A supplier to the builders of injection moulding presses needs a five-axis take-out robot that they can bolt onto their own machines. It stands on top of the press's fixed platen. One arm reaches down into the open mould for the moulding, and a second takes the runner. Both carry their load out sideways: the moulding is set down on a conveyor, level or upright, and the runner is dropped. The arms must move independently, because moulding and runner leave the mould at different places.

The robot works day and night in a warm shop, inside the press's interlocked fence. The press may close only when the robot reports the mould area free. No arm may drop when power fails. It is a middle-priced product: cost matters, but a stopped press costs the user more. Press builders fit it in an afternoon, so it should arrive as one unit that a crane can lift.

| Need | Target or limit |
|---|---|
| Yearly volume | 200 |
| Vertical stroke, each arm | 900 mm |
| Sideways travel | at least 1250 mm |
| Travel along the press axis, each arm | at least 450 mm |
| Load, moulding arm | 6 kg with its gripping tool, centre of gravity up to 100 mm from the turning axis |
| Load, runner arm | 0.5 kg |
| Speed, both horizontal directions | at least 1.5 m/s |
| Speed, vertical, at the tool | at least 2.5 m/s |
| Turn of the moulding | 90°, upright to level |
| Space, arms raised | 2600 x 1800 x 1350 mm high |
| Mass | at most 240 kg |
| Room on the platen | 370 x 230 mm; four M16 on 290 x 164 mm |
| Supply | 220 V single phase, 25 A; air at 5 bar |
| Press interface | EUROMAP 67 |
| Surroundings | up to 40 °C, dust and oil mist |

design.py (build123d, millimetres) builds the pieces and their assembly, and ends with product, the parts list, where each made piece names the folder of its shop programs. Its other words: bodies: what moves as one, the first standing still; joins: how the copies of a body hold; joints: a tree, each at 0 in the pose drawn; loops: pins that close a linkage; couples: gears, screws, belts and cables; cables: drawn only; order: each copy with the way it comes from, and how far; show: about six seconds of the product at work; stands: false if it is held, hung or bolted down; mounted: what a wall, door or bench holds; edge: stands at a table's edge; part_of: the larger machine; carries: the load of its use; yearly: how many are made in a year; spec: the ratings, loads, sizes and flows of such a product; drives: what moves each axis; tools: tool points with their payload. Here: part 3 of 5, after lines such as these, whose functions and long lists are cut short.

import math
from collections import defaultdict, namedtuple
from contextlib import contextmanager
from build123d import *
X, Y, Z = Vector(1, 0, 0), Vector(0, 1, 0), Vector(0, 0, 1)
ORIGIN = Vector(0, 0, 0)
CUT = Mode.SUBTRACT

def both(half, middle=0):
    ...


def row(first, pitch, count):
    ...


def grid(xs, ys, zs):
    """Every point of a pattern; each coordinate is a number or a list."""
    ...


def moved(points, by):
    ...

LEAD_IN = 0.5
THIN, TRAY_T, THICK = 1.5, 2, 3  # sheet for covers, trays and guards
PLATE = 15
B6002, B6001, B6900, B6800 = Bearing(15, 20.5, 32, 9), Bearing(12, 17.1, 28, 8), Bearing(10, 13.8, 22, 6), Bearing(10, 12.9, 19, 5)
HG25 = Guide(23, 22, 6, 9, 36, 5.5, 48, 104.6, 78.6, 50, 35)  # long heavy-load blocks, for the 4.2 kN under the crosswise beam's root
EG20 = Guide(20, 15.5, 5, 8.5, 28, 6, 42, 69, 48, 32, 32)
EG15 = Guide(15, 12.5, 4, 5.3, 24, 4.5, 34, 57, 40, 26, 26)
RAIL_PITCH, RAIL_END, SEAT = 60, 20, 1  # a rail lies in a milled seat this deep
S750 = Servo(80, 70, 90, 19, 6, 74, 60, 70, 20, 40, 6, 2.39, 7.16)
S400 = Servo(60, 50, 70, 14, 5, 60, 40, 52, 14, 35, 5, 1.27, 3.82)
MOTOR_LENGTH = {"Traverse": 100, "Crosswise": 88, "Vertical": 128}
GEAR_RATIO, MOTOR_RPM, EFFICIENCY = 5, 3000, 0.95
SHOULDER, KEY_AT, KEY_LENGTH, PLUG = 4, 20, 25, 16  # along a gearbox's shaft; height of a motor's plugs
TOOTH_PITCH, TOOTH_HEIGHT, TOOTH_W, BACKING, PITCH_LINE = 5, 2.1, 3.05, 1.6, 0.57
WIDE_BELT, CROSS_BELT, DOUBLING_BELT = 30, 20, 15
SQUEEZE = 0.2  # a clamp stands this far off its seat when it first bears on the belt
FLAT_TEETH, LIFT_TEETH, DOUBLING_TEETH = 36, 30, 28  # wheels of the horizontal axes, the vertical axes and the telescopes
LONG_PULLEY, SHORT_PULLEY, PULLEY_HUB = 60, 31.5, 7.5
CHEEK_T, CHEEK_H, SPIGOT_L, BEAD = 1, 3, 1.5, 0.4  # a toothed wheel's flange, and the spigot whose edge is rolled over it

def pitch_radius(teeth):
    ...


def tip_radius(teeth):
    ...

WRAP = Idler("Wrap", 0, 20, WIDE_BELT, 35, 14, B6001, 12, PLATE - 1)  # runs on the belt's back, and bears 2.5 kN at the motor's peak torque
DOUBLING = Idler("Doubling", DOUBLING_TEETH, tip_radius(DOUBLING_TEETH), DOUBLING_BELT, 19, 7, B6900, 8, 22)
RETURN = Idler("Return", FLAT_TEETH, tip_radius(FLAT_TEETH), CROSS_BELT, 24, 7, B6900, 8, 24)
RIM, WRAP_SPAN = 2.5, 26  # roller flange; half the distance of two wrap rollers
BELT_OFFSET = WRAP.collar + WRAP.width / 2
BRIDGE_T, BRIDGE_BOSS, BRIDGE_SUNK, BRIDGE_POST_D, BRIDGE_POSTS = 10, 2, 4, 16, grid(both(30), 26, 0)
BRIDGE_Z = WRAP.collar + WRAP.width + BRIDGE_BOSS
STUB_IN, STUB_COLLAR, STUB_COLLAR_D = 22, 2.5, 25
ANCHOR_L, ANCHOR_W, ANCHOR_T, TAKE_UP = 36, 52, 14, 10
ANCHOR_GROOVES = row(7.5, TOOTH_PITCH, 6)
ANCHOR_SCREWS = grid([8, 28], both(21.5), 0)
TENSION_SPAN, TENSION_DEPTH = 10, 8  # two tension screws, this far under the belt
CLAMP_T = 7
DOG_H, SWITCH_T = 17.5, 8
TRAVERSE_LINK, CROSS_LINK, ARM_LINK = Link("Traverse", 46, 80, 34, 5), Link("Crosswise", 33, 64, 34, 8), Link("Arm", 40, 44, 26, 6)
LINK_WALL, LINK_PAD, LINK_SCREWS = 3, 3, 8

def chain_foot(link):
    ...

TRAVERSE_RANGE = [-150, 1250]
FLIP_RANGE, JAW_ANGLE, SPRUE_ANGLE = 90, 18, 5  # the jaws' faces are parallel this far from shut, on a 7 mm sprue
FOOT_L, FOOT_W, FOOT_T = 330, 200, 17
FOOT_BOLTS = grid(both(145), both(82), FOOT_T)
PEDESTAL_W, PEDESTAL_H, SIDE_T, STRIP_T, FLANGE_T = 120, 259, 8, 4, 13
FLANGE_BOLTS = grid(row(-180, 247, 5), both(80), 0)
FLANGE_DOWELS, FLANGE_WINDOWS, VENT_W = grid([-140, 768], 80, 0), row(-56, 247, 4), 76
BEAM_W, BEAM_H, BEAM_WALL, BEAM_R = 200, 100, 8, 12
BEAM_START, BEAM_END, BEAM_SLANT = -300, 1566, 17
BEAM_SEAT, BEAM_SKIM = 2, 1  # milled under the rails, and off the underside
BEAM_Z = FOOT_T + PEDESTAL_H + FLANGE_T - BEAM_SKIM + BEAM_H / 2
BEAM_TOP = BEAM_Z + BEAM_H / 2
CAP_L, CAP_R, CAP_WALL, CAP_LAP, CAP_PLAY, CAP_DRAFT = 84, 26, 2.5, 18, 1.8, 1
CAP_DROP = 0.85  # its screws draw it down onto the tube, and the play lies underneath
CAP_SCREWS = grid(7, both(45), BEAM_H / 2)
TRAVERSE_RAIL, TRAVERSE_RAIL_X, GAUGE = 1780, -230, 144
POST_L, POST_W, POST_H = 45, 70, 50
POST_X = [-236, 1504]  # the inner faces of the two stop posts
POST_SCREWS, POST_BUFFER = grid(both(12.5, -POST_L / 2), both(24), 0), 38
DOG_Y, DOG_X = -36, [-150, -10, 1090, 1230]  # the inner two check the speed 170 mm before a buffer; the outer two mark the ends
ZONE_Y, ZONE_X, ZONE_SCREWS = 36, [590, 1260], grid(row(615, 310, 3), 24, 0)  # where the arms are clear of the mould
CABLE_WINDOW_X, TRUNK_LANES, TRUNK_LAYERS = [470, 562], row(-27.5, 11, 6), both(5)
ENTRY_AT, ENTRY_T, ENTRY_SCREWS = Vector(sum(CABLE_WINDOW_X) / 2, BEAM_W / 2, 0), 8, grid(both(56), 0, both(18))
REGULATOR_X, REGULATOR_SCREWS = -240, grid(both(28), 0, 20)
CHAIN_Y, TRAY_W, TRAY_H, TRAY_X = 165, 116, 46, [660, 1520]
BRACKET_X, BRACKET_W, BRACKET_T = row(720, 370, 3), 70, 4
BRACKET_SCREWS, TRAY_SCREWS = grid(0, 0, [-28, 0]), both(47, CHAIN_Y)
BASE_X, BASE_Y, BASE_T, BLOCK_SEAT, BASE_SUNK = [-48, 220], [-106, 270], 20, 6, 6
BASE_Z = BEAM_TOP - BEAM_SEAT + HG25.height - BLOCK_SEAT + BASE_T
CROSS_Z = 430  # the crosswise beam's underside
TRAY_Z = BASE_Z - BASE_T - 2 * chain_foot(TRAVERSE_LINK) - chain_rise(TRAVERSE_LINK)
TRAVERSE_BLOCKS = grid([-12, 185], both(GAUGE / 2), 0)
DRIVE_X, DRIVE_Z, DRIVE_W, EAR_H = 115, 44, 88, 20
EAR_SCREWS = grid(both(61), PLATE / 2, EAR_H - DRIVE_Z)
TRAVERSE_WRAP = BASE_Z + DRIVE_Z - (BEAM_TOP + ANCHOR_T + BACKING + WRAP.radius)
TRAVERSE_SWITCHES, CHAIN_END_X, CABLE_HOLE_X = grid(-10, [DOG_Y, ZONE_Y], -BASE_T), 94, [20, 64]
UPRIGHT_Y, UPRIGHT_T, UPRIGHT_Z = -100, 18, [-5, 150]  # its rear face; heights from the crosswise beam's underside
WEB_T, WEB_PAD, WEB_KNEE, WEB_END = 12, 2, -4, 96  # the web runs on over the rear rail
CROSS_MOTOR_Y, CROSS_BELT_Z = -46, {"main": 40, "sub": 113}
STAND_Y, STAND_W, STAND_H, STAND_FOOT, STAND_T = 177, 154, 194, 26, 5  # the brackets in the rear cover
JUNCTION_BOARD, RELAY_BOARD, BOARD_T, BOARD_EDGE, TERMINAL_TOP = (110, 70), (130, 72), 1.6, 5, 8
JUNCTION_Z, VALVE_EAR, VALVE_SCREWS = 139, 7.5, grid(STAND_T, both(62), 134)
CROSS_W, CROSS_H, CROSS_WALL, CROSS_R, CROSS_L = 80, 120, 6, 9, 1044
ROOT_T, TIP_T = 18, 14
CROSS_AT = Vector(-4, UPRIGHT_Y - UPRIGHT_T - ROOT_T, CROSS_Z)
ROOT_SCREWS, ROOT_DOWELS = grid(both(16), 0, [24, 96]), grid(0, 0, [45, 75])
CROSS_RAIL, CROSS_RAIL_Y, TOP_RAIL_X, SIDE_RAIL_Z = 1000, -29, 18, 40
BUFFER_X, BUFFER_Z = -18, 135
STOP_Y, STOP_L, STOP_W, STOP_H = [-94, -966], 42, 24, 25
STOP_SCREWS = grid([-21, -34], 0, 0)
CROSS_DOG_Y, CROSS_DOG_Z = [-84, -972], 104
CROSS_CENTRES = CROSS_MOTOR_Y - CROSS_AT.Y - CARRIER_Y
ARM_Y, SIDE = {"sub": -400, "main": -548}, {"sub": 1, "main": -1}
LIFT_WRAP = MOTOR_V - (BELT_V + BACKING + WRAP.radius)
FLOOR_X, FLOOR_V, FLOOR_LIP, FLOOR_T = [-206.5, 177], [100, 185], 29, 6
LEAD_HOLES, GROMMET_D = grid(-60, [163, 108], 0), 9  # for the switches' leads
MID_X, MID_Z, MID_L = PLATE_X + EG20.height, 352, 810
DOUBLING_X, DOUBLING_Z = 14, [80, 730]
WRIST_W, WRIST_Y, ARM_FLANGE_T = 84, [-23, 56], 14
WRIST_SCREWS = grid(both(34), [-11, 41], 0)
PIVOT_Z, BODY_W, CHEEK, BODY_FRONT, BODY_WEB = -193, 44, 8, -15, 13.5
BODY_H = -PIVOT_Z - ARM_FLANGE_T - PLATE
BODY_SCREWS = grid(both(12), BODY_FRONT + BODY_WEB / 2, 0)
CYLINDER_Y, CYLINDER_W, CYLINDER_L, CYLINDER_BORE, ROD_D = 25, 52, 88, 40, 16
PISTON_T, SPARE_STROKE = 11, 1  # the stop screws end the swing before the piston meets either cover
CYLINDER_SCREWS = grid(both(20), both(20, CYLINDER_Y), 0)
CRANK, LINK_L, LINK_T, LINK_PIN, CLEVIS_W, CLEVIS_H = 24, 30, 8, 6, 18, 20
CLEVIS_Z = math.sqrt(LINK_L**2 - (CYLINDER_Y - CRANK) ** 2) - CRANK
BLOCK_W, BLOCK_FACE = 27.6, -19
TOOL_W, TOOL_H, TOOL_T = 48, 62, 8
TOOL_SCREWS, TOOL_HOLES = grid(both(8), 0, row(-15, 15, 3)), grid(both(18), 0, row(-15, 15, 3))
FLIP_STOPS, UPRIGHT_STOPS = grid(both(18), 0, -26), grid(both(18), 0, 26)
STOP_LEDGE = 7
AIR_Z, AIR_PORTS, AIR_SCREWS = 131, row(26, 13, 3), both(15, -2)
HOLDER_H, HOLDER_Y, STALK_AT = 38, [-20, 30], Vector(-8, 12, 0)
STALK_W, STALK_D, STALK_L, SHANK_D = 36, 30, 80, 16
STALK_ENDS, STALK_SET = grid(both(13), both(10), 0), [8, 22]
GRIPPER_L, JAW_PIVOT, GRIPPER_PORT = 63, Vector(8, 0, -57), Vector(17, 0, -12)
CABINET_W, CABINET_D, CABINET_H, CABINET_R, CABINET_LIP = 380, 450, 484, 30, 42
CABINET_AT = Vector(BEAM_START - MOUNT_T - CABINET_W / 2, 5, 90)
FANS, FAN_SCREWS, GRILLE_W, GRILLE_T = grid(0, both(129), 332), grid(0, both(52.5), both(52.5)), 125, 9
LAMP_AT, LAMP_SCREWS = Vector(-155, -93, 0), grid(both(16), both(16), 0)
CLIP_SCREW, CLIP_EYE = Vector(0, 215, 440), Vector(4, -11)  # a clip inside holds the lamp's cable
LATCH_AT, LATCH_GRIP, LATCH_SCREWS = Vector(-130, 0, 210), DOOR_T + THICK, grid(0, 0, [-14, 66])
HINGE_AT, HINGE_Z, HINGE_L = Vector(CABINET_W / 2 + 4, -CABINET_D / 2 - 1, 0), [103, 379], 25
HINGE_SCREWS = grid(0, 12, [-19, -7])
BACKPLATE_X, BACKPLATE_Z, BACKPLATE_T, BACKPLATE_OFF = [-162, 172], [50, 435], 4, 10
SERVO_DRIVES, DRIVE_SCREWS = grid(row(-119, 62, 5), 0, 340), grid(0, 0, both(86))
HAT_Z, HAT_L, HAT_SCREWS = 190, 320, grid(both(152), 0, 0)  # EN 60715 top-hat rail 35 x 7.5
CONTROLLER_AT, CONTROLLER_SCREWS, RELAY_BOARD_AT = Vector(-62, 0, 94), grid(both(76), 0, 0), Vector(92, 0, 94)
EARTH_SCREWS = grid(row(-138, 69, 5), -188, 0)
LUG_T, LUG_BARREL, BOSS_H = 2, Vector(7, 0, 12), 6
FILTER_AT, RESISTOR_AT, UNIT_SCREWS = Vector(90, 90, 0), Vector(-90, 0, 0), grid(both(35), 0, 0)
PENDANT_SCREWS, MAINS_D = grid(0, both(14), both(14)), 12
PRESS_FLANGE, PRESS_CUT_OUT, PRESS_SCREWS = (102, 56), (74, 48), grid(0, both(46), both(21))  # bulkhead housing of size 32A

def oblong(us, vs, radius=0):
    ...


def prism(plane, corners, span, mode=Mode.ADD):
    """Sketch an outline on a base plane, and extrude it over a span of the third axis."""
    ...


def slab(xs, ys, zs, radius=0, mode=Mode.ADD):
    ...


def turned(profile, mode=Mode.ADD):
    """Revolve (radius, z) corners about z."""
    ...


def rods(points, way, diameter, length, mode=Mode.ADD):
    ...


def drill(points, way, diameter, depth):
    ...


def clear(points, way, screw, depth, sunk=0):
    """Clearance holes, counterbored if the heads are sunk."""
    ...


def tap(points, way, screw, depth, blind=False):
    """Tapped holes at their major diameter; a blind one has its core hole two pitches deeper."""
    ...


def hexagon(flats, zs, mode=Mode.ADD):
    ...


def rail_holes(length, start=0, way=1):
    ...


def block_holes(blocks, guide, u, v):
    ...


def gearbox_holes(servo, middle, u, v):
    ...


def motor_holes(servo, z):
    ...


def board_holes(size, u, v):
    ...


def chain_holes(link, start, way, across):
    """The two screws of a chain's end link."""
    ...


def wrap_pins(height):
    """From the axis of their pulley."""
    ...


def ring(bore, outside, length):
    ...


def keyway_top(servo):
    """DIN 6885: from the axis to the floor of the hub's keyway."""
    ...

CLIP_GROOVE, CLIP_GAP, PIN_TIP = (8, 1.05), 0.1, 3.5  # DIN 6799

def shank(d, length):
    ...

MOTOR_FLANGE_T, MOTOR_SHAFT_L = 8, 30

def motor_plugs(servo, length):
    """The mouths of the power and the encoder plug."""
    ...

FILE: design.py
def motor(servo, length):
    half, notch = servo.flange / 2, servo.circle / math.sqrt(8) - servo.screw - 0.5
    with BuildPart() as case:
        slab(both(half), both(half), [-MOTOR_FLANGE_T, 0], 5)
        slab(both(half), both(notch), [24 - length, 0], 2)
        slab(both(notch), both(half), [24 - length, 0], 2)
        turned([(0, -length), (half - 3, -length, 4), (half - 3, 24 - length), (0, 24 - length)])  # encoder cover
        rods([ORIGIN], Z, servo.pilot - 0.04, 3)
        for plug in motor_plugs(servo, length):
            slab([half - 6, plug.X], both(9), both(9, plug.Z), 2)
        drill([Z * 3], -Z, servo.shaft + 0.1, length - 3)
        drill([-Z * 14], -Z, half + 1, length - 44)  # the stator's bore
        clear(motor_holes(servo, 0), -Z, servo.screw, MOTOR_FLANGE_T)
    return case.part


def rotor(servo, length):
    with BuildPart() as shaft:
        rods([Z * MOTOR_SHAFT_L], -Z, servo.shaft, MOTOR_SHAFT_L + length - 8)
        rods([-Z * 14.1], -Z, servo.flange / 2, length - 44.2)
        slab([servo.shaft / 2 - 1.5, servo.shaft], both(servo.shaft), [6, MOTOR_SHAFT_L], mode=CUT)
    return shaft.part


def make_traverse_motor():
    return motor(S750, MOTOR_LENGTH["Traverse"])


def make_traverse_rotor():
    return rotor(S750, MOTOR_LENGTH["Traverse"])


def make_crosswise_motor():
    return motor(S400, MOTOR_LENGTH["Crosswise"])


def make_crosswise_rotor():
    return rotor(S400, MOTOR_LENGTH["Crosswise"])


def make_vertical_motor():
    return motor(S750, MOTOR_LENGTH["Vertical"])


def make_vertical_rotor():
    return rotor(S750, MOTOR_LENGTH["Vertical"])


def make_gearbox(servo):
    half = servo.flange / 2
    with BuildPart() as case:
        slab(both(half), both(half), [-30, 0], 6)
        rods([ORIGIN], -Z, servo.flange - 4, servo.box)
        slab(both(half), both(half), [-servo.box, 15 - servo.box], 5)
        rods([ORIGIN], Z, servo.out_pilot - 0.04, 3)
        drill([Z * 3], -Z, servo.out_shaft + 5.1, 12)
        drill([-Z * 8], -Z, half + 4.2, 14.2)
        drill([-Z * servo.box], Z, servo.shaft + 14.2, servo.box - 20)
        drill([-Z * servo.box], Z, servo.pilot, 4)
        drill([Vector(-half, servo.shaft / 2 + 3, 21 - servo.box)], X, 10, half)  # lets the key in to the hub's screw
        tap(gearbox_holes(servo, ORIGIN, X, Y), -Z, servo.screw, 2 * servo.screw)
        tap(motor_holes(servo, -servo.box), Z, servo.screw, 15)
    return case.part


def make_gearbox_output(servo):
    """The planet carrier with its keyed shaft."""
    with BuildPart() as shaft:
        rods([-Z * 8.1], -Z, servo.flange / 2 + 4, 14)
        rods([Z * SHOULDER], -Z, servo.out_shaft + 5, SHOULDER + 9)
        rods([ORIGIN], Z, servo.out_shaft - 0.02, servo.out_length)
        chamfer(shaft.edges().sort_by(Axis.Z)[-1], LEAD_IN)
        prism(Plane.YZ, oblong(both(servo.key / 2 - 0.01), both(KEY_LENGTH / 2, KEY_AT), 2), [0, keyway_top(servo) - 0.3])
        tap([Z * servo.out_length], -Z, 5, 16)
    return shaft.part


def make_gearbox_input(servo):
    """The sun wheel's shaft, with the hub that clamps the motor's."""
    with BuildPart() as hub:
        rods([Z * (7 - servo.box)], Z, servo.shaft + 14, servo.box - 29.3)
        drill([-Z * servo.box], Z, servo.shaft, MOTOR_SHAFT_L)
        slab([servo.shaft / 2 - 1.5, servo.shaft / 2 + 1], both(6), [7 - servo.box, MOTOR_SHAFT_L - servo.box])
    return hub.part


# ================================================================ bought: belts and chains
def open_belt(length):
    """A belt between two anchors, teeth toward -z."""
    half = TOOTH_W / 2
    teeth = [corner for x in row(ANCHOR_GROOVES[0], TOOTH_PITCH, int(length - 2 * ANCHOR_GROOVES[0]) // TOOTH_PITCH + 1)
             for corner in ((x - half, 0), (x - half, -TOOTH_HEIGHT, half), (x + half, -TOOTH_HEIGHT, half), (x + half, 0))]
    with BuildPart() as belt:
        prism(Plane.XZ, [(4, BACKING), (4, 0), *teeth, (length - 4, 0), (length - 4, BACKING)], both(WIDE_BELT / 2))
    return belt.part


def cut_length(length, teeth, height):
    """Of an open belt: the straight run, and what its way round the pulley adds, to a whole tooth."""
    reach, radii = math.hypot(WRAP_SPAN, height), tip_radius(teeth) + BACKING + WRAP.radius
    turn = math.pi / 2 + math.atan2(height, WRAP_SPAN) - math.acos(radii / reach)
    extra = 2 * (radii * turn + math.sqrt(reach**2 - radii**2) - WRAP_SPAN)
    return TOOTH_PITCH * round((length - TAKE_UP - 10 + extra) / TOOTH_PITCH)


def make_traverse_belt():
    return open_belt(POST_X[1] - POST_X[0] - TAKE_UP)


def make_vertical_belt():
    return open_belt(MID_L - TAKE_UP)


def wrap_line(teeth, height, layer):
    """Half of a belt's way from a wrap roller to the top of its pulley, at that distance from the tooth land: (point, direction) pairs."""
    centre, on_pulley, on_roller = Vector(WRAP_SPAN, -height), tip_radius(teeth) + layer, WRAP.radius + BACKING - layer
    leave = math.degrees(math.atan2(centre.Y, centre.X) + math.acos((on_pulley + on_roller) / centre.length))
    rays = [X.rotate(Axis.Z, a) for a in (244, (424 + leave) / 2, leave + 180, leave, (leave + 90) / 2, 90)]
    return [(centre + ray * on_roller, ray.cross(Z)) for ray in rays[:3]] + [(ray * on_pulley, Z.cross(ray)) for ray in rays[3:]]


def belt_wrap(teeth, height):
    """The length of an open belt that lies round its pulley travels with the carriage, and is drawn apart from the straight run"""
    with BuildPart() as wrap:
        with BuildSketch():
            with BuildLine():
                faces = [[p for p, _ in wrap_line(teeth, height, layer)] for layer in (0.02, BACKING - 0.02)]
                for points in faces:
                    ThreePointArc(*points[:3])
                    Line(points[2], points[3])
                    ThreePointArc(*points[3:])
                Line(faces[0][0], faces[1][0])
                mirror(about=Plane.YZ)
            make_face()
        extrude(amount=WIDE_BELT / 2, both=True)
    return wrap.part


def make_traverse_belt_wrap():
    return belt_wrap(FLAT_TEETH, TRAVERSE_WRAP)


def make_vertical_belt_wrap():
    return belt_wrap(LIFT_TEETH, LIFT_WRAP)


def belt_loop(idler, centres):
    """A running loop is drawn without its teeth"""
    with BuildPart() as belt:
        with BuildSketch():
            with Locations((centres / 2, 0)):
                SlotCenterToCenter(centres, 2 * (idler.radius + BACKING))
                SlotCenterToCenter(centres, 2 * idler.radius, mode=CUT)
        extrude(amount=idler.belt / 2, both=True)
    return belt.part


def make_crosswise_belt():
    return belt_loop(RETURN, CROSS_CENTRES)


def make_doubling_belt():
    return belt_loop(DOUBLING, DOUBLING_Z[1] - DOUBLING_Z[0])


def make_chain_link(link, end=False):
    """One link of an energy chain: eyes at the origin, pins a pitch along x. An end link has a foot in place of its crossbars."""
    p, top, nose = link.pitch, link.height / 2, min(0.39 * link.pitch, link.height / 2)
    outer = link.width / 2
    inner = outer - LINK_WALL - 0.15
    with BuildPart() as part:
        for y, hinge, way, reach in ((outer, 0, -1, 0.55 * p), (inner, p, 1, 0.45 * p)):
            with BuildSketch(Plane.XZ.offset(-y)):
                with BuildLine():
                    Polyline((hinge, top), (reach, top), (reach, -top), (hinge, -top))
                    ThreePointArc((hinge, -top), (hinge + way * nose, 0), (hinge, top))
                make_face()
            extrude(amount=LINK_WALL, dir=-Y)
        slab([0.45 * p, 0.55 * p], [inner - 1, outer], both(top))
        rods([Vector(p, inner, 0)], Y, 8, LINK_WALL - 0.5)
        drill([Y * outer], -Y, 8.2, LINK_WALL)
        mirror(about=Plane.XZ)
        bars = [[-top - LINK_PAD, LINK_WALL - top]] if end else [[-top, LINK_WALL - top], [top - LINK_WALL, top]]
        for zs in bars:
            slab(both(0.25 * p, p / 2), both(inner - LINK_WALL - 0.3), zs)
            slab([0.45 * p, 0.75 * p], both(inner), zs)
        if end:
            clear(chain_holes(link, ORIGIN, X, Y), -Z, 4, link.height)
    return part.part


# ================================================================ bought: pneumatics
CYLINDER_PORTS = grid(-CYLINDER_W / 2, 0, [-10, 10 - CYLINDER_L])
G18_D, G18_PITCH = 9.73, 0.907  # ISO 228 G1/8
VALVE_PORTS = row(-40, 20, 5)


def make_flip_cylinder():
    half = CYLINDER_W / 2
    with BuildPart() as barrel:
        slab(both(half), both(half), [-CYLINDER_L, 0], 4)
        for y in both(12):  # slots for the reed switches
            for x in both(half):
                slab(both(2, x), both(2, y), [-CYLINDER_L, 0], mode=CUT)
        drill([-Z * 14], -Z, CYLINDER_BORE, 2 * (CRANK + SPARE_STROKE) + PISTON_T)
        drill([-Z * CYLINDER_L], Z, ROD_D + 0.1, 20)
        tap(moved(CYLINDER_SCREWS, -Y * CYLINDER_Y), -Z, 6, 14)
        tap(CYLINDER_PORTS, X, G18_D, 5.5)
        drill(CYLINDER_PORTS, X, 3, 14)
        for port, way in zip(CYLINDER_PORTS, (-Z, Z)):
            drill([port + X * 12], way, 2.5, 5)
    return barrel.part


def make_flip_piston():
    """From the shoulder of its rod."""
    rod = BODY_H - 14 - 2 * CRANK - SPARE_STROKE - PISTON_T - CLEVIS_Z - CLEVIS_H
    with BuildPart() as piston:
        turned(shank(8, 10) + [(ROD_D / 2, 0), (ROD_D / 2, rod), (CYLINDER_BORE / 2 - 0.05, rod), (CYLINDER_BORE / 2 - 0.05, rod + PISTON_T), (0, rod + PISTON_T)])
    return piston.part


def fitting(profile, thread=5):
    with BuildPart() as part:
        turned([(1.25, -4), (thread / 2, -4), (thread / 2, 0), *profile, (2.05, profile[-1][1]), (2.05, 4), (1.25, 4)])
    return part.part


def make_air_fitting():
    return fitting([(5, 0), (5, 13), (3.5, 13), (3.5, 15), (4.8, 15), (4.8, 17)])


def make_flow_control():
    return fitting([(7, 0), (7, 15), (5, 15), (5, 22)], G18_D)


def make_air_coupler():
    return fitting([(5, 0), (5, 8), (3.5, 8), (3.5, 20), (6, 20), (6, 34), (4.5, 34), (4.5, 38)])


def make_gripper_body():
    with BuildPart() as body:
        slab(both(17), both(14), [-GRIPPER_L, 0], 3)
        rods([ORIGIN], Z, SHANK_D, 30)
        slab(both(18), both(6.1), [-GRIPPER_L, JAW_PIVOT.Z + 9], mode=CUT)
        rods(grid(both(JAW_PIVOT.X), -15, JAW_PIVOT.Z), Y, 4, 30)
        rods([Vector(0, -15, -42)], Y, 6, 30)
        slab([-23, -17], both(5), [-48, -10], 1)  # grip switch
        tap([GRIPPER_PORT], -X, 5, 6)
    return body.part


def make_gripper_jaw():
    """From its pivot, shut. Its teeth lean upward, and bite into the sprue."""
    face, tip, lean = 0.1 - JAW_PIVOT.X, -38, math.tan(math.radians(SPRUE_ANGLE))
    teeth = [(face + (z - tip) * lean + back, z) for z in row(-23, -3, 5) for back in (1.2, 0)]
    with BuildPart() as jaw:
        prism(Plane.XZ, [(5, 5, 4), (-5, 5, 4), (-5, -18), *teeth, (face + 1.2, tip), (-1, tip, 2), (5, -12, 10)], both(6))
        drill([-Y * 6], Y, 4.06, 12)
    return jaw.part


def make_valve_manifold():
    with BuildPart() as manifold:
        slab([0, VALVE_EAR], both(68), both(30))
        slab([0, 22], both(54), both(30))
        for y in VALVE_PORTS:
            slab([22, 46], both(9, y), [-30, 56], 2)
        clear(grid(0, [p.Y for p in VALVE_SCREWS], 0), X, 4, VALVE_EAR)
    return manifold.part


def make_filter_regulator():
    with BuildPart() as unit:
        slab(both(36), [0, 4], [-20, 30])
        slab(both(20), [4, 54], both(18), 4)
        rods([Vector(0, 32, 18)], Z, 30, 26)
        rods([Vector(0, 32, -18)], -Z, 36, 70)
        rods([Y * 54], Y, 34, 14)
        rods([Vector(-20, 32, 0)], -X, 19, 24)  # the inlet elbow
        rods([Vector(-34, 32, 0)], -Z, 17, 30)
        drill([Vector(-34, 32, -30)], Z, 10, 18)
        clear(REGULATOR_SCREWS, Y, 6, 4)
    return unit.part


# ================================================================ bought: electrics
def make_proximity_switch():
    with BuildPart() as switch:
        slab(both(14), both(6), [0, SWITCH_T], 1)
        clear([Z * SWITCH_T], -Z, 4, SWITCH_T, sunk=4)
    return switch.part


DRIVE_DEPTH = 160


def make_servo_drive():
    with BuildPart() as drive:
        slab(both(25), [-4, 0], both(92))
        slab(both(25), [-DRIVE_DEPTH, 0], both(80))
        for x in row(-20, 6, 3):  # heat sink
            slab(both(1.5, x), [-110, -12], both(80), mode=CUT)
        slab(both(14), [-DRIVE_DEPTH, 1 - DRIVE_DEPTH], [55, 70], mode=CUT)
        clear(DRIVE_SCREWS, -Y, 4, 4)
    return drive.part


def make_motion_controller():
    with BuildPart() as controller:
        slab(both(82), [-4, 0], both(35))
        slab(both(70), [-40, 0], both(35))
        clear(CONTROLLER_SCREWS, -Y, 4, 4)
    return controller.part


def make_hat_rail():
    side = [(0, 13.5), (-6.5, 13.5), (-6.5, 17.5), (-7.5, 17.5), (-7.5, 12.5), (-1, 12.5)]
    with BuildPart() as bar:
        prism(Plane.YZ, side + [(y, -z) for y, z in reversed(side)], both(HAT_L / 2))
        clear(HAT_SCREWS, -Y, 4, 1)
    return bar.part


Module = namedtuple("Module", "x width height depth")  # on the top-hat rail
MODULES = {"Breaker": Module(128, 36, 84, 76), "Contactor": Module(86, 45, 78, 92), "Fuse block": Module(37, 50, 74, 62), "Safety relay": Module(-12, 45, 98, 118),
           "Power supply": Module(-57, 40, 98, 118), "Terminal block": Module(-112, 64, 62, 50)}


def make_module(name):
    _, width, height, depth = MODULES[name]
    with BuildPart() as case:
        prism(Plane.YZ, [(-4.5, height / 2), (14 - depth, height / 2), (14 - depth, 22), (-depth, 22), (-depth, -22), (14 - depth, -22), (14 - depth, -height / 2),
                         (-4.5, -height / 2), (-4.5, -17.6), (-6.4, -17), (-6.4, -17.6), (-7.5, -17.6), (-7.5, 17.6), (-6.4, 17.6), (-6.4, 17), (-4.5, 17.6)], both(width / 2))
    return case.part


def floor_unit(length, width, height):
    with BuildPart() as case:
        prism(Plane.YZ, oblong(both(width / 2), [0, height], 3), both(length / 2))
        tap(UNIT_SCREWS, Z, 5, 10)
    return case.part


def make_line_filter():
    return floor_unit(100, 56, 44)


def make_braking_resistor():
    return floor_unit(140, 60, 30)


def make_earth_bar():
    with BuildPart() as bar:
        slab(both(150), both(6), [0, 10])
        tap([X * p.X for p in EARTH_SCREWS], Z, 5, 10)
    return bar.part


def make_earth_lug():
    with BuildPart() as lug:
        slab([-4.5, LUG_BARREL.X + 3], both(4.5), [0, LUG_T], 3)
        rods([LUG_BARREL], -Z, 5, LUG_BARREL.Z)
        drill([ORIGIN], Z, 4.3, LUG_T)
    return lug.part


def make_earth_boss():
    return ring(4, 9, BOSS_H)


def make_fan():
    with BuildPart() as fan:
        prism(Plane.YZ, oblong(both(60), both(60), 5), [0, 25])
        drill([ORIGIN], X, 114, 25)
        rods([X * 2], X, 44, 23)
        with BuildSketch(Plane.YZ.offset(22)):
            with PolarLocations(38, 4):
                Rectangle(42, 5)
        extrude(amount=3)
        with BuildSketch(Plane.YZ.offset(8)):  # the impeller
            with PolarLocations(36, 7):
                Rectangle(36, 17)
        extrude(amount=4)
        tap(FAN_SCREWS, X, 4, 25)
    return fan.part


def make_fan_grille():
    with BuildPart() as grille:
        prism(Plane.YZ, oblong(both(GRILLE_W / 2), both(GRILLE_W / 2), 7), [-GRILLE_T, 0])
        with BuildSketch(Plane.YZ.offset(-GRILLE_T)):
            for radius in row(56, -8, 6):
                Circle(radius)
                Circle(radius - 4, mode=CUT)
            for angle in row(0, 45, 4):
                Rectangle(GRILLE_W, 4, rotation=angle, mode=CUT)
        extrude(amount=GRILLE_T, mode=CUT)
        clear(moved(FAN_SCREWS, -X * GRILLE_T), X, 4, GRILLE_T, sunk=4.5)
    return grille.part


LAMP_D, LAMP_STALK, LAMP_BODY, LENS_H, LAMP_RING = 52, 104, 162, 41, 3


def make_lamp_base():
    with BuildPart() as base:
        turned([(5, -4), (6.8, -4), (6.8, 0), (30, 0), (30, 8, 2), (12.5, 8), (12.5, LAMP_STALK), (LAMP_D / 2, LAMP_STALK, 5), (LAMP_D / 2, LAMP_BODY), (0, LAMP_BODY), (0, 20), (5, 20)])
        rods([Vector(0, -15, 54)], Y, 40, 30)  # the knuckle that folds it for shipping
        rods([Vector(0, -17, 54)], Y, 9, 34)  # the knuckle's screw
        drill([Vector(0, -17, 54)], Y, 4, 2)
        tap(LAMP_SCREWS, Z, 4, 8)
    return base.part


def make_lamp_lens():
    return ring(LAMP_D - 5, LAMP_D, LENS_H)


def make_lamp_ring():
    return ring(20, LAMP_D, LAMP_RING)


def make_lamp_cap():
    with BuildPart() as cap:
        turned([(0, 0), (LAMP_D / 2, 0), (LAMP_D / 2, 9, 5), (0, 9)])
    return cap.part


def make_grommet(hole=GROMMET_D):
    r = hole / 2
    with BuildPart() as grommet:
        turned([(r - 2, -2), (r - 0.5, -2), (r + 0.7, 0), (r, 0), (r, FLOOR_T), (r + 1.5, FLOOR_T), (r + 1.5, FLOOR_T + 1.5, 1), (r - 2, FLOOR_T + 1.5, 1)])
    return grommet.part


def make_cable_clip():
    with BuildPart() as clip:
        slab([0, THIN], [CLIP_EYE.Y, 5], both(5))
        rods([CLIP_EYE - Z * 5], Z, 2 * CLIP_EYE.X, 10)
        drill([CLIP_EYE - Z * 5], Z, 5.2, 10)
        clear([ORIGIN], X, 4, THIN)
    return clip.part


def make_cable_gland_plate():
    with BuildPart() as plate:
        prism(Plane.XZ, oblong(both(63), both(27), 5), [0, ENTRY_T])
        for layer, diameter in zip(TRUNK_LAYERS, (7.4, 5.4)):
            drill(grid(TRUNK_LANES[:-1], 0, layer), Y, diameter, ENTRY_T)
        for layer, diameter in zip(TRUNK_LAYERS, (3.4, 8.4)):
            drill(grid(TRUNK_LANES[-1], 0, layer), Y, diameter, ENTRY_T)
        clear(ENTRY_SCREWS, Y, 5, ENTRY_T)
    return plate.part


def make_mains_gland():
    with BuildPart() as gland:
        turned([(0, -10), (10, -10), (10, 0), (12, 0), (12, 24, 4), (0, 24)])
        hexagon(24, [0, 5])
        drill([-Z * 10], Z, MAINS_D + 0.5, 34)
    return gland.part


def make_gland_nut():
    with BuildPart() as nut:
        hexagon(26, [0, 5])
        drill([ORIGIN], Z, 20, 5)
    return nut.part


def make_pendant_socket():
    with BuildPart() as socket:
        prism(Plane.YZ, oblong(both(19), both(19), 3), [0, 4])
        rods([-X * 14], X, 24, 32)
        drill([X * 18], -X, 19, 11)
        clear(PENDANT_SCREWS, X, 4, 4)
    return socket.part


def make_press_socket():
    """EUROMAP 67: 50 contacts in a housing of size 32A."""
    (length, width), (long, short) = PRESS_FLANGE, PRESS_CUT_OUT
    with BuildPart() as socket:
        prism(Plane.YZ, oblong(both(length / 2), both(width / 2), 4), [0, 4])
        prism(Plane.YZ, oblong(both(long / 2 - 1), both(short / 2 - 1), 4), [-16, 0])
        prism(Plane.YZ, oblong(both(41), both(width / 2), 4), [0, 28])
        prism(Plane.YZ, oblong(both(long / 2), both(short / 2), 2), [12, 28], CUT)
        clear(PRESS_SCREWS, X, 4, 4)
    return socket.part


def make_hinge_pin_half():
    with BuildPart() as half:
        slab([-4, 0], [0, 18], [-HINGE_L, 0])
        clear(HINGE_SCREWS, -X, 4, 4)
        turned([(0, -HINGE_L), (3.9, -HINGE_L), (3.9, 0), (2, 0), (2, HINGE_L + 0.1), (3.5, HINGE_L + 0.1), (3.5, HINGE_L + 1.5), (0, HINGE_L + 1.5)])
    return half.part


def make_hinge_eye_half():
    with BuildPart() as half:
        slab([-20, 0], [-1.5, 1], [0.05, HINGE_L])
        rods([Z * 0.05], Z, 7.8, HINGE_L - 0.05)
        drill([ORIGIN], Z, 4.1, HINGE_L)
    return half.part


def make_latch_case():
    with BuildPart() as case:
        prism(Plane.XZ, [(-13.5, -20, 9), (13.5, -20, 9), (13.5, 72, 3), (-13.5, 72, 3)], [-6, 0])
        prism(Plane.XZ, oblong(both(11), [-8, 60], 2), [0, LATCH_GRIP - 0.1])
        drill([-Y * 6], Y, 8.1, 30)
        tap(LATCH_SCREWS, -Y, 4, 5.2)
    return case.part


def make_latch_handle():
    behind = LATCH_GRIP
    with BuildPart() as handle:
        prism(Plane.XZ, oblong(both(9), [-10, 62], 4), [-9, -6.1])
        rods([-Y * 7], Y, 8, behind + 7)
        slab(both(2.75), [0, behind + 3], both(2.75))
        tap([Y * (behind + 3)], -Y, 4, 12)
    return handle.part


def make_latch_cam():
    behind = LATCH_GRIP
    with BuildPart() as cam:
        prism(Plane.XZ, oblong([-50, 8], both(8), 5), [behind, behind + 3])
        for edge in both(8):  # ramps that draw the door in
            prism(Plane.YZ, [(behind, edge), (behind + 2, edge), (behind, edge / 4)], [-50, -30], CUT)
        slab(both(2.78), [behind, behind + 3], both(2.78), mode=CUT)
    return cam.part


# ================================================================ layout: where each copy lies, what carries it, and how it goes in
PLACES, BODIES = defaultdict(list), defaultdict(list, frame=[])
JOINS, JOINTS, COUPLES, LOOPS, DRIVES, CABLES, ORDER = [], [], [], [], [], [], []
BENCHES, CHAINS, PLUGS, LUGS = [ORDER], {}, {}, {}


def at(point, z=Z, x=None):
    return Plane(Vector(point), x_dir=x or (Y if abs(z.X) > 0.9 else X), z_dir=z).location


def spot(frame, point):
    return (frame * Pos(Vector(point))).position


def aim(frame, way):
    return spot(frame, way) - frame.position


def xyz(vector):
    return [round(c, 3) + 0 for c in vector]


def place(piece, body, frame):
    PLACES[piece].append(frame)
    BODIES[body].append(f"{piece}-{len(PLACES[piece])}")
    return BODIES[body][-1]


def step(names, way, travel=60):
    BENCHES[-1].append({"put": names, "in_place": way} if isinstance(way, str) else {"put": names, "from": xyz(way), "travel": travel})


def fit(piece, body, frame, way=Z, travel=60, **joins):
    """One copy, brought in from that way; each keyword is a join to the copies that it lists."""
    name = place(piece, body, frame)
    step([name], way, travel)
    JOINS.extend([name, other, how] for how, others in joins.items() for other in others)
    return name


def several(piece, body, frame, points, way, travel=12):
    """Copies whose own z points along the way that they come from."""
    names = [place(piece, body, frame * at(p, way)) for p in points]
    step(names, aim(frame, way), travel)
    return names


def screws(body, d, length, frame, points, way, kind="Cap"):
    """Screws whose heads bear at the points, driven along the way."""
    return several(f"{kind} screw M{d}x{length}", body, frame, points, -way, length + 10)


@contextmanager
def group(name, way, travel):
    BENCHES.append([])
    yield
    ORDER.append({"group": name, "steps": BENCHES.pop()})
    step(["@" + name], way, travel)


def joint(name, kind, on, moves, point, axis, **more):
    JOINTS.append({"name": name, "type": kind, "on": on, "moves": moves, "at": xyz(point), "axis": xyz(axis), **more})


def spin(frame, side, run, radius):
    """Degrees a millimetre of a wheel whose rim, on that side, goes with a belt."""
    return math.degrees(aim(frame, Z).dot(side.cross(run))) / radius


def fit_rail(piece, guide, length, body, frame):
    fit(piece, body, frame, aim(frame, Z))
    screws(body, guide.screw, {HG25: 20, EG20: 16, EG15: 14}[guide], frame, grid(rail_holes(length), 0, guide.rail_h - guide.sunk), -Z)


def fit_switch(body, frame, screw=12):
    fit("Proximity switch", body, frame, aim(frame, Z), 20)
    screws(body, 4, screw, frame, [Z * 4], -Z)


def fit_dog(body, frame):
    fit("Switch dog", body, frame, aim(frame, Z), 20)
    screws(body, 5, 16, frame, [Z * 8], -Z)


def fit_flanges(piece, body, frame, ends, wheel):
    for z, way in zip((ends[0] + SPIGOT_L, ends[1] - SPIGOT_L), (-Z, Z)):
        fit(piece, body, frame * at(Z * z, way), aim(frame, way), 15, stake=[wheel])


def fit_idler(idler, name, body, frame):
    """The bearings are pressed into the roller by their outer rings, with the spacer between them; the whole then slips onto its pin."""
    out, size, foot = aim(frame, Z), "Wrap" if idler is WRAP else "Idler", frame * Pos(Z=idler.collar)
    fit(f"{idler.name} pin", body, frame, out, idler.reach + 2)
    with group(name, out, idler.width + PIN_TIP + 2):
        wheel = fit(f"{idler.name} roller", name, foot, out)
        if idler.teeth:
            fit_flanges("Doubling flange" if idler is DOUBLING else "Crosswise flange", name, foot, [0, idler.width], wheel)
        for z, way in ((0, -out), (idler.width - idler.bearing.width, out)):
            if z:
                fit(f"{idler.name} spacer", body, foot * Pos(Z=idler.bearing.width), out, idler.width)
            inner, outer = place(f"{size} inner ring", body, foot * Pos(Z=z)), place(f"{size} outer ring", name, foot * Pos(Z=z))
            step([inner, outer], way, 12)
            JOINS.append([outer, wheel, "press"])
    if idler is not WRAP:
        fit("Retaining clip", body, foot * Pos(Z=idler.width + CLIP_GAP + 0.02), aim(frame, -X), 16)
    joint(name, "hinge", body, name, spot(foot, Z * (idler.width / 2)), out)
    return wheel

def fit_pulley(kind, body, carriage, frame):
    """One screw draws washer, stub and pulley onto the gearbox's shoulder."""
    out = aim(frame, Z)
    with group(body, out, S750.out_length):
        wheel = fit(f"{kind} pulley", body, frame, out)
        if kind == "Crosswise":
            fit_flanges("Crosswise flange", body, frame, [PULLEY_HUB, SHORT_PULLEY], wheel)
        else:
            stub, seated = fit("Pulley stub", body, frame * Pos(Z=LONG_PULLEY), out, 30, press=[wheel]), frame * Pos(Z=LONG_PULLEY + STUB_COLLAR)
            rings = [place("Stub inner ring", body, seated), place("Stub outer ring", carriage, seated)]
            step(rings, out, 12)
            JOINS.append([rings[0], stub, "press"])
    washer, end, length = ("End washer", SHORT_PULLEY, 16) if kind == "Crosswise" else ("Stub washer", LONG_PULLEY + STUB_COLLAR + B6002.width, 50)
    fit(washer, body, frame * Pos(Z=end), out, 10)
    screws(body, 5, length, frame, [Z * (end + 2)], -Z)
    return wheel


def fit_bridge(kind, body, frame, height):
    """The frame lies on the plate's face, on the pulley's axis, with the wrap rollers toward its -y."""
    several("Bridge post", body, frame, BRIDGE_POSTS, Z)
    fit(f"{kind} bridge", body, frame * Pos(Z=BRIDGE_Z), aim(frame, Z), 25)
    screws(body, 6, 25, frame * Pos(Z=BRIDGE_Z + BRIDGE_T), wrap_pins(height), -Z)
    screws(body, 6, 70, frame * Pos(Z=BRIDGE_Z + BRIDGE_T - BRIDGE_SUNK), BRIDGE_POSTS, -Z)


def fit_servo(kind, axis, body, frame, side, run):
    """Gearbox, pulley and motor of an axis. The frame lies on the gearbox's face, with the plugs toward its x."""
    servo, size, wall = (S400, "Small", WEB_T - WEB_PAD - 5) if kind == "Crosswise" else (S750, "Large", PLATE)
    radius = pitch_radius(LIFT_TEETH if kind == "Vertical" else FLAT_TEETH)
    out, slow, fast, flange = aim(frame, Z), f"{axis} pulley", f"{axis} rotor", frame * Pos(Z=-servo.box)
    gears = [place(f"{size} gearbox", body, frame), place(f"{size} gearbox input", fast, frame), place(f"{size} gearbox output", slow, frame)]
    step(gears, -out, servo.out_length + 5)
    screws(body, servo.screw, 12 if servo is S400 else 25, frame, gearbox_holes(servo, Z * wall, X, Y), -Z)
    wheel = fit_pulley(kind, slow, body, frame * Pos(Z=SHOULDER))
    unit = [place(f"{kind} motor", body, flange), place(f"{kind} rotor", fast, flange)]
    step(unit, -out, MOTOR_SHAFT_L + 5)
    screws(body, servo.screw, 20, flange, motor_holes(servo, -MOTOR_FLANGE_T), Z)
    JOINS.append([unit[1], gears[1], "clamp"])
    joint(slow, "hinge", body, slow, spot(frame, Z * KEY_AT), out)
    joint(fast, "hinge", body, fast, flange.position, out)
    COUPLES.append({"follows": slow, "drive": axis, "ratio": spin(frame, side, run, radius), "cable": True})
    COUPLES.append({"follows": fast, "drive": slow, "ratio": GEAR_RATIO, "between": gears[1:], "unit": True})
    newtons = GEAR_RATIO * EFFICIENCY * 1000 / radius
    DRIVES.append({"joint": axis, "by": unit, "rated": int(servo.rated * newtons), "peak": int(servo.peak * newtons),
                   "speed": round(MOTOR_RPM / 60 / GEAR_RATIO * 2 * math.pi * radius), "brake": kind == "Vertical"})
    PLUGS[axis] = [spot(flange, p) for p in motor_plugs(servo, MOTOR_LENGTH[kind])]
    return wheel


def cord(points):
    """Takes (body, point, direction). Toothed belts drive the axes by their teeth; a "cable" couple and this one cord stand for each"""
    CABLES.append({"d": 0.6, "finish": "black rubber", "through": [[body, xyz(p), xyz(way)] for body, p, way in points]})


def belt_ends(frame, length):
    """Where an open belt's anchors lie; each frame's x runs along the tooth land, toward the other."""
    return [frame, frame * Pos(X=length - TAKE_UP) * Rot(Z=180)]


def fit_anchor(body, end, wall, gap, proud=0):
    """An anchor with a gap behind it is drawn up by its screws, and locked by two nuts; screws that stand proud have their nuts outside."""
    fit("Belt anchor", body, end, aim(end, Z), 50)
    holes = grid(-gap, both(TENSION_SPAN), -TENSION_DEPTH)
    if gap:
        step([place("Nut M6", body, end * at(p, X)) for p in holes], aim(end, Z), 50)
    if proud:
        several("Nut M6", body, end, moved(holes, -X * wall), -X)
    screws(body, 6, 5 * round((wall + gap + proud + 13) / 5), end, moved(holes, -X * (wall + proud)), X)


def fit_open_belt(kind, axis, anchored, carriage, ends, frame, rollers):
    """The frame lies at the pulley's middle, with the wrap rollers toward its -y."""
    belt = place(f"{kind} belt", anchored, ends[0])
    step([belt, place(f"{kind} belt wrap", carriage, frame)], "threaded")
    for end in ends:
        fit("Anchor clamp", anchored, end * Pos(Z=SQUEEZE), aim(end, Z), 15)
        screws(anchored, 5, 20, end, moved(ANCHOR_SCREWS, Z * (CLAMP_T + SQUEEZE)), -Z, "Button")
    run = -X if kind == "Traverse" else -Z
    for name, (wheel, pin) in rollers.items():
        COUPLES.append({"follows": name, "drive": axis, "ratio": spin(pin, aim(frame, -Y), run, WRAP.radius), **({"cable": True} if anchored == "frame" else {"between": [wheel, belt], "friction": True})})
    teeth, height = (FLAT_TEETH, TRAVERSE_WRAP) if kind == "Traverse" else (LIFT_TEETH, LIFT_WRAP)
    half = [(Vector(WRAP_SPAN, -height - WRAP.radius - BACKING / 2), -X), *wrap_line(teeth, height, BACKING / 2)]
    line = half + [(Vector(-p.X, p.Y), Vector(way.X, -way.Y)) for p, way in half[-2::-1]]
    clamps = sorted((spot(end, (ANCHOR_L, 0, BACKING / 2)) for end in ends), key=lambda p: -p.dot(aim(frame, X)))
    wheels = {2: f"{axis} roller 2", len(line) - 3: f"{axis} roller 1"} if anchored == "frame" else {}
    wrapped = [((wheels | {len(half) - 1: f"{axis} pulley"}).get(k, carriage), spot(frame, p), aim(frame, way)) for k, (p, way) in enumerate(line)]
    cord([(anchored, clamps[0], aim(frame, -X)), *wrapped, (anchored, clamps[1], aim(frame, -X))])


def fit_wrap_rollers(axis, body, pins):
    return {f"{axis} roller {k}": (fit_idler(WRAP, f"{axis} roller {k}", body, pin), pin) for k, pin in enumerate(pins, 1)}


Chain = namedtuple("Chain", "link before per_mm links")


def fit_chain(axis, link, counts, frame, fixed, moving, per_mm):
    """An energy chain that leaves its fixed end along the frame's x and turns back toward its z. Its other end moves per_mm with the axis."""
    before, after = counts
    total, kink = before + link.bend - 1 + after, 180 / link.bend
    links, here, body = [], frame, fixed
    for k in range(total):
        bent = kink * (before <= k < before + link.bend)
        here = here * Rot(Y=-bent)
        if k == total - 1:
            LOOPS.append({"between": [body, moving], "at": xyz(here.position), "axis": xyz(aim(frame, Y))})
            body = moving
        elif k:
            back = 0.4 if k == 1 else 4
            joint(f"{axis} chain {k}", "hinge", body, f"{axis} chain {k}", here.position, aim(frame, -Y), range=[-bent - back, kink - bent + 8 - back], limp=True)
            body = f"{axis} chain {k}"
        links.append((body, here))
        here = here * Pos(X=link.pitch)
    for k, (body, here) in enumerate(links):
        if 0 < k < total - 1:
            fit(f"{link.name} chain link", body, here, "opened")
            continue
        here = here * Rot(X=180) if k and link is CROSS_LINK else here
        fit(f"{link.name} chain end", body, here, "opened")
        screws(body, 4, 12, here, chain_holes(link, Z * (LINK_WALL - link.height / 2), X, Y), -Z, "Button")
        if k == 0 and link is not ARM_LINK:
            several("Nut M4", body, here, chain_holes(link, -Z * (chain_foot(link) + TRAY_T), X, Y), -Z)
    CHAINS[axis] = Chain(link, before, per_mm, links)


def fit_board(piece, size, body, frame, sheet):
    """The frame lies on the far face of the sheet that the standoffs clinch into; their knurled heads aren't drawn"""
    holes = board_holes(size, X, Y)
    JOINS.extend([post, sheet, "press"] for post in several("Board standoff", body, frame, holes, Z))
    fit(piece, body, frame * Pos(Z=8), aim(frame, Z), 20)
    screws(body, 3, 6, frame, moved(holes, Z * (8 + BOARD_T)), -Z, "Button")


BEAM, BASE, CROSS, CABINET = Pos(Z=BEAM_Z), Pos(Z=BASE_Z), Pos(CROSS_AT), Pos(CABINET_AT)
STANDS = [at((x, STAND_Y, BASE_Z), x=way) for x, way in zip(BASE_X, (X, -X))]
PANEL = CABINET * Pos(Y=CABINET_D / 2 - BACKPLATE_OFF - BACKPLATE_T)


def lay_frame():
    top = Pos(Z=FOOT_T)
    foot = fit("Foot plate", "frame", Pos())
    sides = [fit("Pedestal side", "frame", top * Pos(Y=y), weld=[foot]) for y in both((PEDESTAL_W - SIDE_T) / 2)]
    strips = [fit(piece, "frame", top, way, 720, weld=[foot, *sides]) for piece, way in (("Pedestal back", -X), ("Pedestal belly", X))]
    flange = top * Pos(Z=PEDESTAL_H)
    plate = fit("Pedestal flange", "frame", flange, weld=sides + strips[1:])
    JOINS.extend([dowel, plate, "press"] for dowel in several("Dowel 8x20", "frame", flange, FLANGE_DOWELS, Z, 25))
    several("Foot washer", "frame", Pos(), FOOT_BOLTS, Z)
    several("Foot bolt", "frame", Pos(Z=3), FOOT_BOLTS, Z, 50)
    with group("traverse beam", Z, 120):
        beam = fit("Traverse beam", "frame", BEAM)
        fit("Cabinet flange", "frame", BEAM * Pos(X=BEAM_START), -X, weld=[beam])
    screws("frame", 8, 20, flange, FLANGE_BOLTS, Z)
    for y in both(GAUGE / 2):
        fit_rail("Traverse rail", HG25, TRAVERSE_RAIL, "frame", Pos(TRAVERSE_RAIL_X, y, BEAM_TOP - BEAM_SEAT))
    for block in TRAVERSE_BLOCKS:
        fit("Traverse block", "traverse carriage", Pos(block + Z * (BEAM_TOP - BEAM_SEAT)), X, TRAVERSE_RAIL)
    for x in DOG_X:
        fit_dog("frame", Pos(x, DOG_Y, BEAM_TOP))
    fit("Zone strip", "frame", Pos(Z=BEAM_TOP))
    screws("frame", 4, 8, Pos(Z=BEAM_TOP + THIN), ZONE_SCREWS, -Z, "Button")
    fit("End cap", "frame", BEAM * Pos(BEAM_END, 0, -CAP_DROP), X)
    screws("frame", 4, 10, BEAM * Pos(BEAM_END, 0, CAP_WALL + 0.3), CAP_SCREWS, -Z, "Button")
    for x in BRACKET_X:
        bracket = BEAM * Pos(x, BEAM_W / 2, 0)
        fit("Tray bracket", "frame", bracket, Y)
        screws("frame", 6, 12, bracket, moved(BRACKET_SCREWS, Y * BRACKET_T), -Y)
    fit("Traverse tray", "frame", Pos(TRAY_X[0], CHAIN_Y, TRAY_Z), Y, 130)
    screws("frame", 4, 6, Pos(), grid(BRACKET_X, TRAY_SCREWS, TRAY_Z), -Z, "Button")
    fit("Cable gland plate", "frame", BEAM * Pos(ENTRY_AT), Y)
    screws("frame", 5, 16, BEAM * Pos(ENTRY_AT + Y * ENTRY_T), ENTRY_SCREWS, -Y)
    regulator = BEAM * Pos(REGULATOR_X, BEAM_W / 2, 0)
    fit("Filter regulator", "frame", regulator, Y)
    screws("frame", 6, 12, regulator, moved(REGULATOR_SCREWS, Y * 4), -Y)


def lay_traverse():
    body = "traverse carriage"
    joint("traverse", "slide", "frame", body, Vector(DRIVE_X, 0, BASE_Z - BASE_T), X, range=TRAVERSE_RANGE)
    drive, web = BASE * Pos(DRIVE_X, BELT_OFFSET, DRIVE_Z), CROSS_AT.X + CROSS_W / 2
    with group(body, Z, 100):
        base = fit("Carriage base", body, BASE)
        upright = fit("Carriage upright", body, CROSS * Pos(Y=ROOT_T), -Y, weld=[base])
        fit("Carriage web", body, BASE * Pos(X=web), weld=[base, upright])
        for switch in TRAVERSE_SWITCHES:
            fit_switch(body, BASE * at(switch, -Z))
    screws(body, HG25.screw, 16, BASE * Pos(Z=-BASE_SUNK), block_holes(TRAVERSE_BLOCKS, HG25, X, Y), -Z)
    with group("crosswise beam", -Y, 60):
        beam = fit("Crosswise beam", body, CROSS)
        root = fit("Root plate", body, CROSS * Pos(Y=ROOT_T), Y, weld=[beam])
        fit("Tip plate", body, CROSS * Pos(Y=-CROSS_L), -Y, weld=[beam])
        JOINS.extend([dowel, root, "press"] for dowel in several("Dowel 8x30", body, CROSS * Pos(Y=2), ROOT_DOWELS, Y, 30))
        fit_rail("Crosswise rail", EG20, CROSS_RAIL, body, CROSS * at((TOP_RAIL_X, CROSS_RAIL_Y, CROSS_H - SEAT), Z, -Y))
        fit_rail("Crosswise rail", EG20, CROSS_RAIL, body, CROSS * at((CROSS_W / 2 - SEAT, CROSS_RAIL_Y, SIDE_RAIL_Z), X, -Y))
        for y in CROSS_DOG_Y:
            fit_dog(body, CROSS * at((CROSS_W / 2, y, CROSS_DOG_Z), X))
        fit_crosswise_stop(STOP_Y[0], -Y, buffer=True)
    screws(body, 12, 35, CROSS * Pos(Y=ROOT_T + UPRIGHT_T), ROOT_SCREWS, -Y)
    wheels = {arm: fit_servo("Crosswise", f"{arm} crosswise", body, at((web - WEB_T + WEB_PAD, CROSS_MOTOR_Y, CROSS_Z + z), X), -Z * SIDE[arm], -Y)
              for arm, z in CROSS_BELT_Z.items()}
    with group("traverse drive", Z, 100):
        fit("Drive plate", body, drive)
        fit_servo("Traverse", "traverse", body, drive * at(Y * PLATE, -Y, Z), Z, -X)
        rollers = fit_wrap_rollers("traverse", body, [drive * at(p, -Y, -Z) for p in grid(both(WRAP_SPAN), 0, -TRAVERSE_WRAP)])
        fit_bridge("Traverse", body, drive * at(ORIGIN, -Y), TRAVERSE_WRAP)
    screws(body, 8, 35, drive, EAR_SCREWS, -Z)
    ends = belt_ends(Pos(POST_X[0], 0, BEAM_TOP + ANCHOR_T), POST_X[1] - POST_X[0])
    for x, way, end, gap in zip(POST_X, (X, -X), ends, (0, TAKE_UP)):
        post = at((x, 0, BEAM_TOP), Z, way)
        with group("far post" if gap else "near post", Z, 80):
            fit("Stop post", "frame", post)
            fit_anchor("frame", end, POST_L, gap)
        screws("frame", 8, 40, post, moved(POST_SCREWS, Z * 31), -Z)
    fit_open_belt("Traverse", "traverse", "frame", body, ends, drive * at(-Y * BELT_OFFSET, -Y), rollers)
    for x, way in zip(POST_X, (X, -X)):
        fit("Traverse buffer", "frame", at((x, 0, BEAM_TOP + POST_BUFFER), way), way, 15)
    return wheels


def fit_crosswise_stop(y, way, buffer=False):
    stop = CROSS * at((BUFFER_X, y, CROSS_H), Z, way)
    fit("Crosswise stop", "traverse carriage", stop)
    screws("traverse carriage", 5, 20, stop, moved(STOP_SCREWS, Z * 13), -Z)
    if buffer:
        several("End buffer", "traverse carriage", stop, [Z * (BUFFER_Z - CROSS_H)], X)


def lay_wrist(body, end):
    under = end * Pos(Z=-ARM_FLANGE_T)
    pivot = end * Pos(Z=PIVOT_Z)
    cylinder, clevis, crank = pivot * Pos(0, CYLINDER_Y, BODY_H), pivot * Pos(0, CYLINDER_Y, CLEVIS_Z), pivot * Pos(0, CRANK, -CRANK)
    face, air = pivot * Pos(Y=BLOCK_FACE), pivot * Pos(BODY_W / 2, BODY_SCREWS[0].Y, AIR_Z)
    with group("wrist", -Z, 40):
        fit("Wrist plate", body, under)
        fork = fit("Wrist body", body, pivot, -Z)
        screws(body, 6, 20, under * Pos(Z=-7), BODY_SCREWS, -Z)
        with group("flip cylinder", Y, 70):
            unit = [place("Flip cylinder", body, cylinder), place("Flip piston", "flip piston", clevis * Pos(Z=CLEVIS_H))]
            step(unit, Y)
            several("Flow control", body, cylinder, CYLINDER_PORTS, -X)
            eye = fit("Clevis", "flip piston", clevis, -Z, 20)
            fit("Flip link", "flip link", at(crank.position, X, clevis.position - crank.position), -Z, 30)
            fit("Dowel 6x18", "flip piston", clevis * at(-X * 9, X), X, 25, press=[eye])
        screws(body, 6, 20, under * Pos(Z=-7), CYLINDER_SCREWS, -Z)
        block = fit("Flip block", "tool", pivot, -Y)
        shaft = fit("Flip shaft", "tool", pivot * at(ORIGIN, X), X)
        fit("Dowel 6x26", "tool", crank * at(-X * 13, X), X, 35, press=[block])
        for way in (X, -X):
            seated = pivot * at(way * (BODY_W / 2 - B6800.width), way)
            inner, outer = place("Flip inner ring", "tool", seated), place("Flip outer ring", body, seated)
            step([inner, outer], way, 12)
            JOINS.extend([[inner, shaft, "press"], [outer, fork, "press"]])
            fit("Retaining clip", "tool", seated * Pos(Z=B6800.width + CLIP_GAP + 0.02), aim(seated, -X), 16)
        screws("tool", 5, 12, pivot, [-Y * (12 + B6800.bore / 2)], Y, "Set")
        fit("Tool plate", "tool", face, -Y)
        screws("tool", 4, 12, face * Pos(Y=4.5 - TOOL_T), TOOL_SCREWS, Y)
        several("Nut M4", "tool", face * Rot(Y=90), [p.rotate(Axis.Y, -90) for p in FLIP_STOPS], Y)
        screws("tool", 4, 30, pivot * Pos(Y=STOP_LEDGE - 4), FLIP_STOPS, -Y)
        step([place("Nut M5", "tool", face * at(p, Y, Z)) for p in UPRIGHT_STOPS], Z, 15)
        screws("tool", 5, 10, pivot * Pos(Y=BODY_FRONT - 10), UPRIGHT_STOPS, Y, "Set")  # they bear on the body's cheeks, and set the plate square to the mould
    screws(body, 6, 25, under * Pos(Z=-PLATE), WRIST_SCREWS, Z)
    fit("Air block", body, air, X)
    screws(body, 4, 16, air, grid(8, 0, AIR_SCREWS), -X)
    several("Air fitting", body, air, grid(AIR_PORTS, 0, 4), Z)
    several("Air coupler", body, air, grid(AIR_PORTS, 0, -8), -Z)
    joint("flip", "hinge", body, "tool", pivot.position, X, range=[0, FLIP_RANGE])
    joint("flip piston", "slide", body, "flip piston", clevis.position, Z, range=[0, 2 * CRANK])
    joint("flip link", "hinge", "tool", "flip link", crank.position, X)
    LOOPS.append({"between": ["flip link", "flip piston"], "at": xyz(clevis.position), "axis": xyz(X)})
    # At 0.5 MPa the wrist is held upright with 15 N m and level with 12. The tool's weight may make 6 N m about the pivot; it is lifted at 1.5 g upright, and 0.7 g level.
    lever = CRANK * (1 - (CYLINDER_Y - CRANK) / (CLEVIS_Z + CRANK))  # the shortest, with the tool level
    push = math.pi / 4 * (CYLINDER_BORE**2 - ROD_D**2) * lever / 1000  # N m for each N/mm2 on the rod's side
    DRIVES.append({"joint": "flip", "by": unit, "rated": int(0.5 * push), "peak": int(0.6 * push), "speed": 180})


GRIPPER_AT = STALK_AT - Z * (ARM_FLANGE_T + HOLDER_H + STALK_L)


def lay_gripper(body, end):
    under, shank_end = end * Pos(Z=-ARM_FLANGE_T), end * Pos(GRIPPER_AT)
    with group("gripper holder", -Z, 40):
        fit("Gripper holder", body, under)
        fit("Gripper stalk", body, shank_end, -Z)
        screws(body, 4, 25, under * Pos(Z=15 - HOLDER_H), moved(STALK_ENDS, STALK_AT), -Z)
    screws(body, 6, 30, under * Pos(Z=-20), WRIST_SCREWS[::2], Z)
    unit = [place("Gripper body", body, shank_end)]
    for name, turn in (("right jaw", 0), ("left jaw", 180)):
        pivot = shank_end * Rot(Z=turn) * Pos(JAW_PIVOT)
        unit.append(place("Gripper jaw", name, pivot * Rot(Y=-JAW_ANGLE)))
        joint(name, "hinge", body, name, pivot.position, aim(pivot, Y), range=[0, JAW_ANGLE])
        DRIVES.append({"joint": name, "by": [unit[0], unit[-1]], "rated": 0.54, "peak": 0.65, "speed": 180})
    step(unit, -Z, 40)
    screws(body, 5, 12, shank_end, grid(SHANK_D / 2 + 12, 0, STALK_SET), -X, "Set")
    several("Air fitting", body, shank_end, [GRIPPER_PORT], X)
